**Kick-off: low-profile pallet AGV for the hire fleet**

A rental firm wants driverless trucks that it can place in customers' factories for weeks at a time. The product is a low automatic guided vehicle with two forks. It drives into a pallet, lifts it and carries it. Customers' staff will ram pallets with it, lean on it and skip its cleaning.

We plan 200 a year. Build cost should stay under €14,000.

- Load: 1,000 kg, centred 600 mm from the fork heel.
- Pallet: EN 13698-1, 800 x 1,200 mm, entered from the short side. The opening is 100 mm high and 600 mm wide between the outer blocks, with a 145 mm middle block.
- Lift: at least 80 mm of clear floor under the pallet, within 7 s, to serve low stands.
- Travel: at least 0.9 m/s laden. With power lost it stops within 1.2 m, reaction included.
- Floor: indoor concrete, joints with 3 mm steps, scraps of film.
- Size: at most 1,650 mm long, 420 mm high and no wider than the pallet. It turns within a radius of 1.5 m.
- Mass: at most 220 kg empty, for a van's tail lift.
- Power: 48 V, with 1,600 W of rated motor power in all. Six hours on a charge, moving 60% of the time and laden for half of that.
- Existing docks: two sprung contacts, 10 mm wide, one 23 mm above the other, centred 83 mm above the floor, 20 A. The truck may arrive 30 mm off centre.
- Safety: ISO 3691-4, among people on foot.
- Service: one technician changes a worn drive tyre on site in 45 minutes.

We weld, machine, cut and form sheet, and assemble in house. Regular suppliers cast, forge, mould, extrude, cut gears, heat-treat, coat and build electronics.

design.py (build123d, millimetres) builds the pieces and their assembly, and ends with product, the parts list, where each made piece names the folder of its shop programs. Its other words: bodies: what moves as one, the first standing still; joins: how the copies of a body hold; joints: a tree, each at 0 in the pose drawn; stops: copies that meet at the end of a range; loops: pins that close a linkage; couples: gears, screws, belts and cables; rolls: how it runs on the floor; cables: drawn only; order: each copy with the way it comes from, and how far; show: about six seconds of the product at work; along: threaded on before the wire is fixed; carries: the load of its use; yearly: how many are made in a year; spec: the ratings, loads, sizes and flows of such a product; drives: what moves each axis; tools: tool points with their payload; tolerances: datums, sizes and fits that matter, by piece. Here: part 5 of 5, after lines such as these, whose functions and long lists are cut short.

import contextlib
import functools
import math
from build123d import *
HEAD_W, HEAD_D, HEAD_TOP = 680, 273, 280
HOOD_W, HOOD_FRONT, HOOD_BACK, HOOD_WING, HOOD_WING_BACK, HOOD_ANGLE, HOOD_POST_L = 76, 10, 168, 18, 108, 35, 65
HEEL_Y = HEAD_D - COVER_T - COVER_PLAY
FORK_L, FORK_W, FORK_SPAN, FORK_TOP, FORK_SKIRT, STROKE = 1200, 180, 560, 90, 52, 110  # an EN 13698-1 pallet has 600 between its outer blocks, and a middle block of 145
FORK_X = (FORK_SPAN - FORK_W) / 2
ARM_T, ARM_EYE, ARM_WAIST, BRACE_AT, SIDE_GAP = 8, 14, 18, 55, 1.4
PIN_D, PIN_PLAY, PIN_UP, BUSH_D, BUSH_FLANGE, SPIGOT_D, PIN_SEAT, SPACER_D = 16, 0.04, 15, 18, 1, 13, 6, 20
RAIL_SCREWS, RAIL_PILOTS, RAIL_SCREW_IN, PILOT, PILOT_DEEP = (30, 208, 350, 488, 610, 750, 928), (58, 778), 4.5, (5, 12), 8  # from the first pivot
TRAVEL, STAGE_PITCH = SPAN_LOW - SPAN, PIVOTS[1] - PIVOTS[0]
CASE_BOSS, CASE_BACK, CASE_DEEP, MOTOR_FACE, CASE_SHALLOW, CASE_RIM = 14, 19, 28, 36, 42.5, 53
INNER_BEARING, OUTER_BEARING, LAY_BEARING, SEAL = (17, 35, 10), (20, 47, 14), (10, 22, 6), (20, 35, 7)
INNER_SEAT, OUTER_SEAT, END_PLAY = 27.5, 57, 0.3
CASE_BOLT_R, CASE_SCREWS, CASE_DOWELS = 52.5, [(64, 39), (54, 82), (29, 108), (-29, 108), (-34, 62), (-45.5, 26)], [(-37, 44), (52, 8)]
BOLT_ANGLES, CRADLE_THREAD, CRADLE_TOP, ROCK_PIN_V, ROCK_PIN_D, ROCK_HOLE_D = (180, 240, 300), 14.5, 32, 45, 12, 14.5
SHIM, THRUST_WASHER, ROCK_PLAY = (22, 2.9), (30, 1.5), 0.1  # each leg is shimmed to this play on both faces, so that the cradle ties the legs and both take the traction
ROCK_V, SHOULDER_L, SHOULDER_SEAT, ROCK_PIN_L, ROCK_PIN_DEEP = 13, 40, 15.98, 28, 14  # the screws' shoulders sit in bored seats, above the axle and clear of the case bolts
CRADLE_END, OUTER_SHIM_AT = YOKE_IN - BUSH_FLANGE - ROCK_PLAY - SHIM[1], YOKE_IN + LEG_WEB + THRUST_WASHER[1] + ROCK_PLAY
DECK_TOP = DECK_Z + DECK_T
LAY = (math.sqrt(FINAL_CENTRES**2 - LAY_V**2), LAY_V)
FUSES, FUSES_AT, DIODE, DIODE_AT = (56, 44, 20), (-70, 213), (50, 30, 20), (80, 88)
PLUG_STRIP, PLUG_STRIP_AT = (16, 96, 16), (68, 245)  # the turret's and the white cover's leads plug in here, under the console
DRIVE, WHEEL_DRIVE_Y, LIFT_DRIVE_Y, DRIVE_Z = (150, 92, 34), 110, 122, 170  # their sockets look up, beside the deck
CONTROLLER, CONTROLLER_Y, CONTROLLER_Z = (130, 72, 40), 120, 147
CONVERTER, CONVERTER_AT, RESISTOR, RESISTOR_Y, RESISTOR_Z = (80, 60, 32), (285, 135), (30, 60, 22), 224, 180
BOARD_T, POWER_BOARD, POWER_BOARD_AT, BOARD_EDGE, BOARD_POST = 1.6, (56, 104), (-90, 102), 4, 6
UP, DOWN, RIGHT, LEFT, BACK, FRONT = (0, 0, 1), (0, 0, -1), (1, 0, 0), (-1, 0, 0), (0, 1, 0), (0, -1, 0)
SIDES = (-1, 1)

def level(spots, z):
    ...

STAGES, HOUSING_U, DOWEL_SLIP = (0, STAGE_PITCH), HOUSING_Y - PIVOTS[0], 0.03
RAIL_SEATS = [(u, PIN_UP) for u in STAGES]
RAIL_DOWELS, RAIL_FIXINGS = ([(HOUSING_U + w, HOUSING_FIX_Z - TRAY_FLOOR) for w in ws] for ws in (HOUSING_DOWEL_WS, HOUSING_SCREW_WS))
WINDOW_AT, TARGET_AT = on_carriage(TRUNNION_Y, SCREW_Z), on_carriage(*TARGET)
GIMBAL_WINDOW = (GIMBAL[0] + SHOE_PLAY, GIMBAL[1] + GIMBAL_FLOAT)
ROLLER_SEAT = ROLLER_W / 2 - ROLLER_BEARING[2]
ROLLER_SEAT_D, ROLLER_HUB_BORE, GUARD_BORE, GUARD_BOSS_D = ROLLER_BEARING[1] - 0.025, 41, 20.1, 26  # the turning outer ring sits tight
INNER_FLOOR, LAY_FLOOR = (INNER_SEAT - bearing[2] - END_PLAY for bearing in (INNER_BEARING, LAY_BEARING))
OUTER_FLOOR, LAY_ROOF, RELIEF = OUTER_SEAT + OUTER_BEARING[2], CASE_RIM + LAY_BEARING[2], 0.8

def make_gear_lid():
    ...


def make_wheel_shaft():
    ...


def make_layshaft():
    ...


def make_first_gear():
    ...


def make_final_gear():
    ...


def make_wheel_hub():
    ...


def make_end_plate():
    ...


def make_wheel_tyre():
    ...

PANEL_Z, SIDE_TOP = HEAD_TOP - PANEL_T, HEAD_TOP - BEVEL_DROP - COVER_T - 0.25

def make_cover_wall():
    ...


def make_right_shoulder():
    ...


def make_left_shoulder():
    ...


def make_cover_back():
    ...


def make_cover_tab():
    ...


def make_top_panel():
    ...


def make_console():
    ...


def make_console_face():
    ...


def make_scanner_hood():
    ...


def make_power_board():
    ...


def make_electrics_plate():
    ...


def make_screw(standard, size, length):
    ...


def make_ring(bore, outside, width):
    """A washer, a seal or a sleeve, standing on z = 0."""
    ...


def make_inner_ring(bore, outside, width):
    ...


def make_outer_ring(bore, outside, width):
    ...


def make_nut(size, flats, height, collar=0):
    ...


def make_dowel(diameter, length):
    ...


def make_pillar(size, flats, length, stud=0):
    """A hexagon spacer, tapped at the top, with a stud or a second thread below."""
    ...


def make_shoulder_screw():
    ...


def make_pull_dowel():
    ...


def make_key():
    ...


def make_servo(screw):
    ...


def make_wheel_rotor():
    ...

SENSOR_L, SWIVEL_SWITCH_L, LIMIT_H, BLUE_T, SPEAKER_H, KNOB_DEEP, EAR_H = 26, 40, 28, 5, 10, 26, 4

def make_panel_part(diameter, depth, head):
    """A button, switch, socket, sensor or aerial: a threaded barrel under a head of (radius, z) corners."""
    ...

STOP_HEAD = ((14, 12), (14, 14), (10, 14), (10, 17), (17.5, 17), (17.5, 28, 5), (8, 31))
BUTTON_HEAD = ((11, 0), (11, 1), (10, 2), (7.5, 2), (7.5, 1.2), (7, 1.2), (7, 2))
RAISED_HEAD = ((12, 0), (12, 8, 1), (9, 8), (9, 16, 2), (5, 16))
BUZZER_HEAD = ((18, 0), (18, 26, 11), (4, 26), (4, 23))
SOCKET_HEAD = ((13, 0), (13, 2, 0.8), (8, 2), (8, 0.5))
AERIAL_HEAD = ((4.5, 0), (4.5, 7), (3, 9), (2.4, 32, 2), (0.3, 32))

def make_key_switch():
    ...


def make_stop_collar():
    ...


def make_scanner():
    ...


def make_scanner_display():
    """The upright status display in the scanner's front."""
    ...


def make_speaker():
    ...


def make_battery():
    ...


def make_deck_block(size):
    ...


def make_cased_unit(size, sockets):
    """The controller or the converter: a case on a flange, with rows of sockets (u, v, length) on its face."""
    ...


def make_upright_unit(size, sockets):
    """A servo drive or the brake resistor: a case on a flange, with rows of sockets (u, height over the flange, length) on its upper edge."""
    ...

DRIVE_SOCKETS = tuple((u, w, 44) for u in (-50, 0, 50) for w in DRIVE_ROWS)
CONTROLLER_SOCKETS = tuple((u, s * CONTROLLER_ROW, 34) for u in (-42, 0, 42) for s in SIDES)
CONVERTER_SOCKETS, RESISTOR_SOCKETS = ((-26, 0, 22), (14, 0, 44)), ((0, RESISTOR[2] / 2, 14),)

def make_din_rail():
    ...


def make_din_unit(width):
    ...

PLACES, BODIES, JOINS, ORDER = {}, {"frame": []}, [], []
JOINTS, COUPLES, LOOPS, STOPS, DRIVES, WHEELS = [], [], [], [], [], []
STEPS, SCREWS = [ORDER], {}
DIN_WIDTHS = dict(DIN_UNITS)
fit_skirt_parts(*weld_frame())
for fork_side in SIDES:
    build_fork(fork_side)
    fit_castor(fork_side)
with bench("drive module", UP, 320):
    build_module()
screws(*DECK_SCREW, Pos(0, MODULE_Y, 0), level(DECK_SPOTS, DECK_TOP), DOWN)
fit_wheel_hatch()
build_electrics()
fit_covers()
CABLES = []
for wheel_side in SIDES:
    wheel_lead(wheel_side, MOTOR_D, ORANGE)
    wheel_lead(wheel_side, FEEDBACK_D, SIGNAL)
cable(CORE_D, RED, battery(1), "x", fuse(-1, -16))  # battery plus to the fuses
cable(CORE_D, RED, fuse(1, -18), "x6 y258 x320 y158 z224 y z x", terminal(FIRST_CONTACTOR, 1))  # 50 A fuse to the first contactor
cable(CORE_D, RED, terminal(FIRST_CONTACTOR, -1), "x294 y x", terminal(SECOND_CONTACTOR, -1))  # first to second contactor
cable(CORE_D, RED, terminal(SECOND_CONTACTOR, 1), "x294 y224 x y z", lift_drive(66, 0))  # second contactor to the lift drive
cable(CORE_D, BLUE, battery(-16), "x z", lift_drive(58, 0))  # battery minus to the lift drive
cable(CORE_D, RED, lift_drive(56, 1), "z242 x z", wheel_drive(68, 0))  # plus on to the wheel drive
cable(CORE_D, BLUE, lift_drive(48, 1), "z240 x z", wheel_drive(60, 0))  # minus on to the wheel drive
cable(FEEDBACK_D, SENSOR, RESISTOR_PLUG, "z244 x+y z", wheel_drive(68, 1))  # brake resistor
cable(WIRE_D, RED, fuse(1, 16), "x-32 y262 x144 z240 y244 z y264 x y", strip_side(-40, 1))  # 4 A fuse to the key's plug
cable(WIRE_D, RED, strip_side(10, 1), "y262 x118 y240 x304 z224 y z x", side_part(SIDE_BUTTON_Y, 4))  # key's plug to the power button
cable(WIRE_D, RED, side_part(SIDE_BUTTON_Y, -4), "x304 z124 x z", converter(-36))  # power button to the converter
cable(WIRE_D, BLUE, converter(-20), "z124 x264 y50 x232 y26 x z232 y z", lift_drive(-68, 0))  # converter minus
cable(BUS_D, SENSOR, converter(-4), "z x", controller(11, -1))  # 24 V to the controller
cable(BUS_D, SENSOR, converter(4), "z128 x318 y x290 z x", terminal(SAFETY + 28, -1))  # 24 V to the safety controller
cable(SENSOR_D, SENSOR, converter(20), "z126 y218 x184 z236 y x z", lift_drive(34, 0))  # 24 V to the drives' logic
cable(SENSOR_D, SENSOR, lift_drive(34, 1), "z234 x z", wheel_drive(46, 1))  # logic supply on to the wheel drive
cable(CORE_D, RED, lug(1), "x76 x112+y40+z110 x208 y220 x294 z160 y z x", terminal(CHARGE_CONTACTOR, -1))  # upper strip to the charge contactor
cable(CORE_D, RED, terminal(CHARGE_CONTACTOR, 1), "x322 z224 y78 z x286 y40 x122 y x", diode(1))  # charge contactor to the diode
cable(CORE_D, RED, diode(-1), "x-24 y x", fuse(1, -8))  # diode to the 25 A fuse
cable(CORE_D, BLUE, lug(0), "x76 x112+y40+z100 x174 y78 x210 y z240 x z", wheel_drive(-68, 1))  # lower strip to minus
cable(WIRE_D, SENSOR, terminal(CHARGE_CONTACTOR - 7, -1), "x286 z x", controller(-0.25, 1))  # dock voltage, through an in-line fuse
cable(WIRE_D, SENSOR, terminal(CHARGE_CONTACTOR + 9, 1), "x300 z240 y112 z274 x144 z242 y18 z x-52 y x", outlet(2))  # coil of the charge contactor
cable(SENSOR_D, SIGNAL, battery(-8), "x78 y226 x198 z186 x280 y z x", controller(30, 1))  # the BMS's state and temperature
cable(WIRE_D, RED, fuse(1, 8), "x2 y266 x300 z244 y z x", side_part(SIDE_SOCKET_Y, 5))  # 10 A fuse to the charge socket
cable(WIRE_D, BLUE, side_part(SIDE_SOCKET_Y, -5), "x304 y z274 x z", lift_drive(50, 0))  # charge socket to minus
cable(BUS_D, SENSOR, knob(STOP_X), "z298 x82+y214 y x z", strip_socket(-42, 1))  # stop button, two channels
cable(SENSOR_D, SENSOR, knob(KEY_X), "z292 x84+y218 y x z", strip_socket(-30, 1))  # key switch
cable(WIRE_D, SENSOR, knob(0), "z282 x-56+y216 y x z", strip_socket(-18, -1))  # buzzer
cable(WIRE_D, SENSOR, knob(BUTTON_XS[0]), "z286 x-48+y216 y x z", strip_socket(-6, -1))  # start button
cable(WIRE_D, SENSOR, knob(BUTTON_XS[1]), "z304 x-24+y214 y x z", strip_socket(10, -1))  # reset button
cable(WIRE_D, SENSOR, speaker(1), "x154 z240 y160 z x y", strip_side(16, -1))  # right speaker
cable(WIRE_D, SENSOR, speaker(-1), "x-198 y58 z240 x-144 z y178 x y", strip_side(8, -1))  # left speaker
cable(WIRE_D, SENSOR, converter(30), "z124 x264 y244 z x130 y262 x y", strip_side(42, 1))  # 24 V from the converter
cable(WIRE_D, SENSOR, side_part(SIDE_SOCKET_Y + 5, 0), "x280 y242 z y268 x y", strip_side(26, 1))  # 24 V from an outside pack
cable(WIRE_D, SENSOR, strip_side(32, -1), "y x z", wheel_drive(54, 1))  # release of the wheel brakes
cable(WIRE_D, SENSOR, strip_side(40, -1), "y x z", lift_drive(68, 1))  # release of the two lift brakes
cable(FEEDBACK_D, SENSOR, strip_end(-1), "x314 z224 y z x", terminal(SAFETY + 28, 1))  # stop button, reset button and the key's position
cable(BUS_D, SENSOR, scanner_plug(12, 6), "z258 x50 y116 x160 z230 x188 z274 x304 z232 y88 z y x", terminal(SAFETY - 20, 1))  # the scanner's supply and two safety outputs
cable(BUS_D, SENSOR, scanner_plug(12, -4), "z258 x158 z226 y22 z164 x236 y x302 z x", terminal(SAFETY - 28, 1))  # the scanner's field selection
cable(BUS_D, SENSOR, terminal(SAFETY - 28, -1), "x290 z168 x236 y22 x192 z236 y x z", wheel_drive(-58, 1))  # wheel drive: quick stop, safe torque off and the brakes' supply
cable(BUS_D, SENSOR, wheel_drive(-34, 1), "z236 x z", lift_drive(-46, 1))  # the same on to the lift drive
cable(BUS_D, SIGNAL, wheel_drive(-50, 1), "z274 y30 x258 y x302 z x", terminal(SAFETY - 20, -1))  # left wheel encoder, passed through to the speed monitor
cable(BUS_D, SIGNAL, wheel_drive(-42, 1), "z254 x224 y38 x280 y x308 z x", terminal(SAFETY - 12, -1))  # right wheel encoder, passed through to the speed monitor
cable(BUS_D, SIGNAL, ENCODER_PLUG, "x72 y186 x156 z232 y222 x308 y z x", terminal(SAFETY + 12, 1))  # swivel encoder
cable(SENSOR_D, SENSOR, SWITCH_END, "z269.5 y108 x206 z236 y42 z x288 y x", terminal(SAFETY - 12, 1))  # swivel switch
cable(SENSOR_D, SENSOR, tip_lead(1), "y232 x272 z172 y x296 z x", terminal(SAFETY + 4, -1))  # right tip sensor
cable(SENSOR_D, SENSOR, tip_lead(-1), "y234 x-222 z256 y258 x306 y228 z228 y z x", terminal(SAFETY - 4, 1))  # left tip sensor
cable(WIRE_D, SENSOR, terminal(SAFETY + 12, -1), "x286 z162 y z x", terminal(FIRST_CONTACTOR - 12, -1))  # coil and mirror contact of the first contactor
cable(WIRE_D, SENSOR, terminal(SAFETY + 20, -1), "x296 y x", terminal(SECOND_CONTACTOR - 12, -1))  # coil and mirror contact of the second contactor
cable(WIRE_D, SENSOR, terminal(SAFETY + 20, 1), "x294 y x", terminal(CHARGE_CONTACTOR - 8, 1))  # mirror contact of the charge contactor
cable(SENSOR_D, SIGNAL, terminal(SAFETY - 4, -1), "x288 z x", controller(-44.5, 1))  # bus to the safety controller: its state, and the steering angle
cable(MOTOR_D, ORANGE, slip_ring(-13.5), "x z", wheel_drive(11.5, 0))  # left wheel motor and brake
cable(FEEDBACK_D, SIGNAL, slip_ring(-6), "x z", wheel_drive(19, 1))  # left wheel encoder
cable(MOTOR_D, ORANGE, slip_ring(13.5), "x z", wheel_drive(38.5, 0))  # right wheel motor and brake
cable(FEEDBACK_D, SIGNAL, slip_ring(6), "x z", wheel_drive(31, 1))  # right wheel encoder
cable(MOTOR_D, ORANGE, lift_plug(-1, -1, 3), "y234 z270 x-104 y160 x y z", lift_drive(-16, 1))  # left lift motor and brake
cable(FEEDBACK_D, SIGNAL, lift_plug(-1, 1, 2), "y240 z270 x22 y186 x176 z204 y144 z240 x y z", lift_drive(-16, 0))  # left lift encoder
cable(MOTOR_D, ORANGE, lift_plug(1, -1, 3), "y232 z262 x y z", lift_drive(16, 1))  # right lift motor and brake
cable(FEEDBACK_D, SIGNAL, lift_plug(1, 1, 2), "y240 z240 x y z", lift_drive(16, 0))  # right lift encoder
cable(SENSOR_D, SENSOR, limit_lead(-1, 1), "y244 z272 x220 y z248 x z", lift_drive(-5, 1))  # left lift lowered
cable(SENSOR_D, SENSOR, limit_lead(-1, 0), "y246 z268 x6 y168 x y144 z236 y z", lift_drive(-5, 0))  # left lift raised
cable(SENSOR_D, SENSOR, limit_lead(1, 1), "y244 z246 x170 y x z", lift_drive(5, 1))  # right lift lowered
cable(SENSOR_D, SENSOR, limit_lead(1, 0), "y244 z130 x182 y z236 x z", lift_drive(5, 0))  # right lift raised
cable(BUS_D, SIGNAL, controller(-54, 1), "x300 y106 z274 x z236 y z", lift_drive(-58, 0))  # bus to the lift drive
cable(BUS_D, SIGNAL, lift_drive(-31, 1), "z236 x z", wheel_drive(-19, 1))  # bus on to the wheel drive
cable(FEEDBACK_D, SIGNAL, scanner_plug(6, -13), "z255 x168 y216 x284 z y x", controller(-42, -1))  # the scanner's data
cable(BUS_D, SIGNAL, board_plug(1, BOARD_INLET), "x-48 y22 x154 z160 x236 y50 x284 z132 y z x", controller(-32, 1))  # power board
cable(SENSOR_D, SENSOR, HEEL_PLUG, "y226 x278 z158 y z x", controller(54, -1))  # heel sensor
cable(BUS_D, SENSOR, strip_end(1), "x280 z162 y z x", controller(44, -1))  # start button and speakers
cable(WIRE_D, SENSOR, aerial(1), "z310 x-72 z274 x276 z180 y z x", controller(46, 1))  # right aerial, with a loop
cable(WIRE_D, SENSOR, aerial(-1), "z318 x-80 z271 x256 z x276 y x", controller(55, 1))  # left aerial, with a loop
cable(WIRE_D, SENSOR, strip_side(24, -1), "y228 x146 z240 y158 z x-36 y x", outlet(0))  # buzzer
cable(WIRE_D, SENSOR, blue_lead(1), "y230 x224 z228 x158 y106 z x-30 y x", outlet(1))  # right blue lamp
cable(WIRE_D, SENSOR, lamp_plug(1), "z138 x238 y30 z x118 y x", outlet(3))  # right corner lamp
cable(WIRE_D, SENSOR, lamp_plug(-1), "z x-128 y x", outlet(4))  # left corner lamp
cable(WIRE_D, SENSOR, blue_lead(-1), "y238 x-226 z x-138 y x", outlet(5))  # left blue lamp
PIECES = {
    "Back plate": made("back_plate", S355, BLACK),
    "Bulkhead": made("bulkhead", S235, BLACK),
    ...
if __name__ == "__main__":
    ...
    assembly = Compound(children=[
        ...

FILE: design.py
        *[place * make_dowel(4, 16) for place in PLACES["Dowel 4x16"]],  # Dowel 4x16
        *[place * make_wheel_shaft() for place in PLACES["Wheel shaft"]],  # Wheel shaft
        *[place * make_final_gear() for place in PLACES["Final gear"]],  # Final gear
        *[place * make_inner_ring(*INNER_BEARING) for place in PLACES["Inner wheel bearing inner"]],  # Inner wheel bearing inner
        *[place * make_outer_ring(*INNER_BEARING) for place in PLACES["Inner wheel bearing outer"]],  # Inner wheel bearing outer
        *[place * make_inner_ring(*OUTER_BEARING) for place in PLACES["Outer wheel bearing inner"]],  # Outer wheel bearing inner
        *[place * make_outer_ring(*OUTER_BEARING) for place in PLACES["Outer wheel bearing outer"]],  # Outer wheel bearing outer
        *[place * make_layshaft() for place in PLACES["Layshaft"]],  # Layshaft
        *[place * make_first_gear() for place in PLACES["First gear"]],  # First gear
        *[place * make_inner_ring(*LAY_BEARING) for place in PLACES["Layshaft bearing inner"]],  # Layshaft bearing inner
        *[place * make_outer_ring(*LAY_BEARING) for place in PLACES["Layshaft bearing outer"]],  # Layshaft bearing outer
        *[place * make_gear_lid() for place in PLACES["Gear lid"]],  # Gear lid
        *[place * make_screw(*SCREWS["Lid screw, thread lock"]) for place in PLACES["Lid screw, thread lock"]],  # Lid screw, thread lock
        *[place * make_screw(*SCREWS["Grease plug, thread lock"]) for place in PLACES["Grease plug, thread lock"]],  # Grease plug, thread lock
        *[place * make_ring(*SEAL) for place in PLACES["Lip seal"]],  # Lip seal
        *[place * make_servo(4) for place in PLACES["Wheel motor"]],  # Wheel motor
        *[place * make_wheel_rotor() for place in PLACES["Wheel motor rotor"]],  # Wheel motor rotor
        *[place * make_screw(*SCREWS["Case bolt, thread lock"]) for place in PLACES["Case bolt, thread lock"]],  # Case bolt, thread lock
        *[place * make_key() for place in PLACES["Wheel key"]],  # Wheel key
        *[place * make_wheel_hub() for place in PLACES["Wheel hub"]],  # Wheel hub
        *[place * make_wheel_tyre() for place in PLACES["Wheel tyre"]],  # Wheel tyre
        *[place * make_end_plate() for place in PLACES["Wheel end plate"]],  # Wheel end plate
        *[place * make_screw(*SCREWS["Wheel screw, thread lock"]) for place in PLACES["Wheel screw, thread lock"]],  # Wheel screw, thread lock
        *[place * make_ring(PIN_D, *SHIM) for place in PLACES["Rocker shim pack"]],  # Rocker shim pack
        *[place * make_shoulder_screw() for place in PLACES["Rocker screw, thread lock"]],  # Rocker screw, thread lock
        *[place * make_ring(PIN_D + 0.25, *THRUST_WASHER) for place in PLACES["Rocker thrust washer"]],  # Rocker thrust washer
        *[place * make_pull_dowel() for place in PLACES["Rocker stop pin"]],  # Rocker stop pin
        *[place * make_electrics_plate() for place in PLACES["Electrics plate"]],  # Electrics plate
        *[place * make_upright_unit(DRIVE, DRIVE_SOCKETS) for place in PLACES["Servo drive"]],  # Servo drive
        *[place * make_screw(*SCREWS["Button screw M4x8, thread lock"]) for place in PLACES["Button screw M4x8, thread lock"]],  # Button screw M4x8, thread lock
        *[place * make_cased_unit(CONTROLLER, CONTROLLER_SOCKETS) for place in PLACES["Controller"]],  # Controller
        *[place * make_din_rail() for place in PLACES["Mounting rail"]],  # Mounting rail
        *[place * make_screw(*SCREWS["Button screw M3x5, thread lock"]) for place in PLACES["Button screw M3x5, thread lock"]],  # Button screw M3x5, thread lock
        *[place * make_din_unit(DIN_WIDTHS["Contactor"]) for place in PLACES["Contactor"]],  # Contactor
        *[place * make_din_unit(DIN_WIDTHS["Charge contactor"]) for place in PLACES["Charge contactor"]],  # Charge contactor
        *[place * make_din_unit(DIN_WIDTHS["Safety controller"]) for place in PLACES["Safety controller"]],  # Safety controller
        *[place * make_cased_unit(CONVERTER, CONVERTER_SOCKETS) for place in PLACES["Converter"]],  # Converter
        *[place * make_upright_unit(RESISTOR, RESISTOR_SOCKETS) for place in PLACES["Brake resistor"]],  # Brake resistor
        *[place * make_screw(*SCREWS["Cap screw M5x10, thread lock"]) for place in PLACES["Cap screw M5x10, thread lock"]],  # Cap screw M5x10, thread lock
        *[place * make_battery() for place in PLACES["Battery"]],  # Battery
        *[place * make_deck_block(FUSES) for place in PLACES["Fuse block"]],  # Fuse block
        *[place * make_deck_block(DIODE) for place in PLACES["Charge diode"]],  # Charge diode
        *[place * make_deck_block(PLUG_STRIP) for place in PLACES["Turret plug strip"]],  # Turret plug strip
        *[place * make_pillar(3, 5, BOARD_POST, 6) for place in PLACES["Board spacer"]],  # Board spacer
        *[place * make_power_board() for place in PLACES["Power board"]],  # Power board
        *[place * make_panel_part(19, KNOB_DEEP - 8, BUTTON_HEAD) for place in PLACES["Power button"]],  # Power button
        *[place * make_nut(19, 22, 3) for place in PLACES["Panel nut M19"]],  # Panel nut M19
        *[place * make_panel_part(19, KNOB_DEEP - 8, SOCKET_HEAD) for place in PLACES["Charge socket"]],  # Charge socket
        *[place * make_pillar(4, 7, PANEL_Z - DECK_TOP, 8) for place in PLACES["Panel pillar"]],  # Panel pillar
        *[place * make_cover_wall() for place in PLACES["Cover wall"]],  # Cover wall
        *[place * make_cover_back() for place in PLACES["Cover back"]],  # Cover back
        *[place * make_left_shoulder() for place in PLACES["Left shoulder"]],  # Left shoulder
        *[place * make_right_shoulder() for place in PLACES["Right shoulder"]],  # Right shoulder
        *[place * make_cover_tab() for place in PLACES["Cover tab"]],  # Cover tab
        *[place * make_speaker() for place in PLACES["Speaker"]],  # Speaker
        *[place * make_top_panel() for place in PLACES["Top panel"]],  # Top panel
        *[place * make_console() for place in PLACES["Console"]],  # Console
        *[place * make_console_face() for place in PLACES["Console face"]],  # Console face
        *[place * make_stop_collar() for place in PLACES["Stop button collar"]],  # Stop button collar
        *[place * make_panel_part(22, KNOB_DEEP, STOP_HEAD) for place in PLACES["Stop button"]],  # Stop button
        *[place * make_nut(22, 25, 4) for place in PLACES["Panel nut M22"]],  # Panel nut M22
        *[place * make_key_switch() for place in PLACES["Key switch"]],  # Key switch
        *[place * make_panel_part(22, KNOB_DEEP, BUZZER_HEAD) for place in PLACES["Buzzer"]],  # Buzzer
        *[place * make_panel_part(19, KNOB_DEEP, RAISED_HEAD) for place in PLACES["Push button"]],  # Push button
        *[place * make_panel_part(6.35, 10, AERIAL_HEAD) for place in PLACES["Aerial"]],  # Aerial
        *[place * make_nut(6.35, 8, 2) for place in PLACES["Panel nut SMA"]],  # Panel nut SMA
        *[place * make_scanner() for place in PLACES["Scanner"]],  # Scanner
        *[place * make_scanner_display() for place in PLACES["Scanner display"]],  # Scanner display
        *[place * make_pillar(4, 8, HOOD_POST_L) for place in PLACES["Hood post"]],  # Hood post
        *[place * make_scanner_hood() for place in PLACES["Scanner hood"]],  # Scanner hood
        *[place * make_screw(*SCREWS["Panel screw, thread lock"]) for place in PLACES["Panel screw, thread lock"]],  # Panel screw, thread lock
    ])

held = lambda spots, size, position: [{"at": list(spot), "size": size, "position": position, "ra": 1.6} for spot in spots]
placed = lambda spots, band=0.05: [{"at": list(spot), "place": band} for spot in spots]
rail_tolerances = lambda hand: {"general": "ISO 2768-mK", "datums": [[RAIL_SCREWS[0], PIN_UP + 5, 0], [0, PIN_UP, hand * 3]], "features": held(level(RAIL_SEATS + RAIL_DOWELS, hand * 3), "H7", 0.07)}
TOLERANCES = {
    "Gear case": {"general": "ISO 2768-mK", "datums": [[8, 3 - CASE_BOLT_R, CASE_RIM], [0, 0, CASE_DEEP - 4]],
                  "features": held(level([(0, 0), LAY], CASE_DEEP - 4) + level(CASE_DOWELS, CASE_RIM - 4), "H7", 0.02) + placed([(16, 0, INNER_FLOOR), (LAY[0] + 10, LAY[1], LAY_FLOOR)])},
    "Gear lid": {"general": "ISO 2768-mK", "datums": [[8, 3 - CASE_BOLT_R, CASE_RIM], [0, 0, OUTER_SEAT]],
                 "features": held(level([(0, 0), LAY, *CASE_DOWELS], CASE_RIM + 3), "H7", 0.02) + placed([(21, 0, OUTER_FLOOR), (LAY[0] + 10, LAY[1], LAY_ROOF)])},
    "Wheel shaft": {"general": "ISO 2768-mK", "datums": [[11, 0, OUTER_SEAT]], "features": placed([(9, 0, INNER_SEAT)])},
    "Layshaft": {"general": "ISO 2768-mK", "datums": [[5.6, 0, CASE_RIM]], "features": placed([(5.6, 0, INNER_SEAT)])},
    "Roller hub": {"general": "ISO 2768-mK", "datums": [[22, 0, -ROLLER_SEAT]],
                   "features": [{"at": [ROLLER_SEAT_D / 2, 0, s * (ROLLER_SEAT + 7)], "size": [-0.01, 0.01], "ra": 1.6} for s in SIDES] + placed([(22, 0, ROLLER_SEAT)], 0.1)},
    "Cradle": {"general": "ISO 2768-mK", "datums": [[0, CRADLE_TOP - 4, CASE_BACK], [0, 0, 0]], "features": held([(s * (CRADLE_END - 10), ROCK_V, 0) for s in SIDES], "H7", 0.1)},
    "Right rail": rail_tolerances(1),
    "Left rail": rail_tolerances(-1),
    "Tie bar": {"general": "ISO 2768-mK", "datums": [[50, 0, 0], [0, 0, ARM_T / 2]], "features": held([(u, 0, ARM_T / 2) for u in STAGES], "H7", 0.07) + placed([(WINDOW_AT[0] - GIMBAL_WINDOW[0] / 2, WINDOW_AT[1], ARM_T / 2)])},
}
LOAD_CENTRE = HEEL_Y + 600
product = {
    "name": "Low-profile pallet transport AGV",
    "yearly": 200,
    "pieces": PIECES,
    "bodies": BODIES,
    "joins": JOINS,
    "joints": JOINTS,
    "stops": STOPS,
    "loops": LOOPS,
    "couples": COUPLES,
    "drives": DRIVES,
    "rolls": {"along": list(FRONT), "wheels": WHEELS},
    "tools": [{"on": f"Fork cover-{k + 1}", "at": [s * FORK_X, LOAD_CENTRE, FORK_TOP + STROKE], "payload_kg": 500} for k, s in enumerate(SIDES)],
    "carries": [{"on": ["Fork cover-1", "Fork cover-2"], "newtons": 9810}],
    "tolerances": TOLERANCES,
    "cables": CABLES,
    "order": ORDER,
    "show": [
        {"move": {"left lift": -TRAVEL, "right lift": -TRAVEL}, "seconds": 1.2},
        {"move": {"roll": -600}, "seconds": 1.2},
        {"move": {"left lift": 0, "right lift": 0}, "seconds": 1.5},
        {"light": True, "seconds": 0.3},
        {"move": {"roll": 300}, "seconds": 1.5},
        {"move": {"swivel": 90}, "seconds": 0.8},
        {"move": {"swivel": 0}, "seconds": 0.7},
    ],
    # Limits of use: the load's centre within 50 mm of the truck's middle, steps in the floor to 5 mm, and 0.5 m/s2 sideways in loaded turns.
    # A load beyond these leans the truck by one degree onto a castor's stop, with the trays still clear of the floor.
    # The controller sets a pallet down when one lift motor draws over 1.7 times the other's current at pick-up.
    # With the forks raised it keeps to 0.6 m/s past 10 degrees of steering, and swings the drive module at 45 degrees a second at most.
    "spec": {"size": [HEAD_W, HEEL_Y + FORK_L, None], "grams": 200000, "volts": 48, "watts": 1600, "run_hours": 6},
}
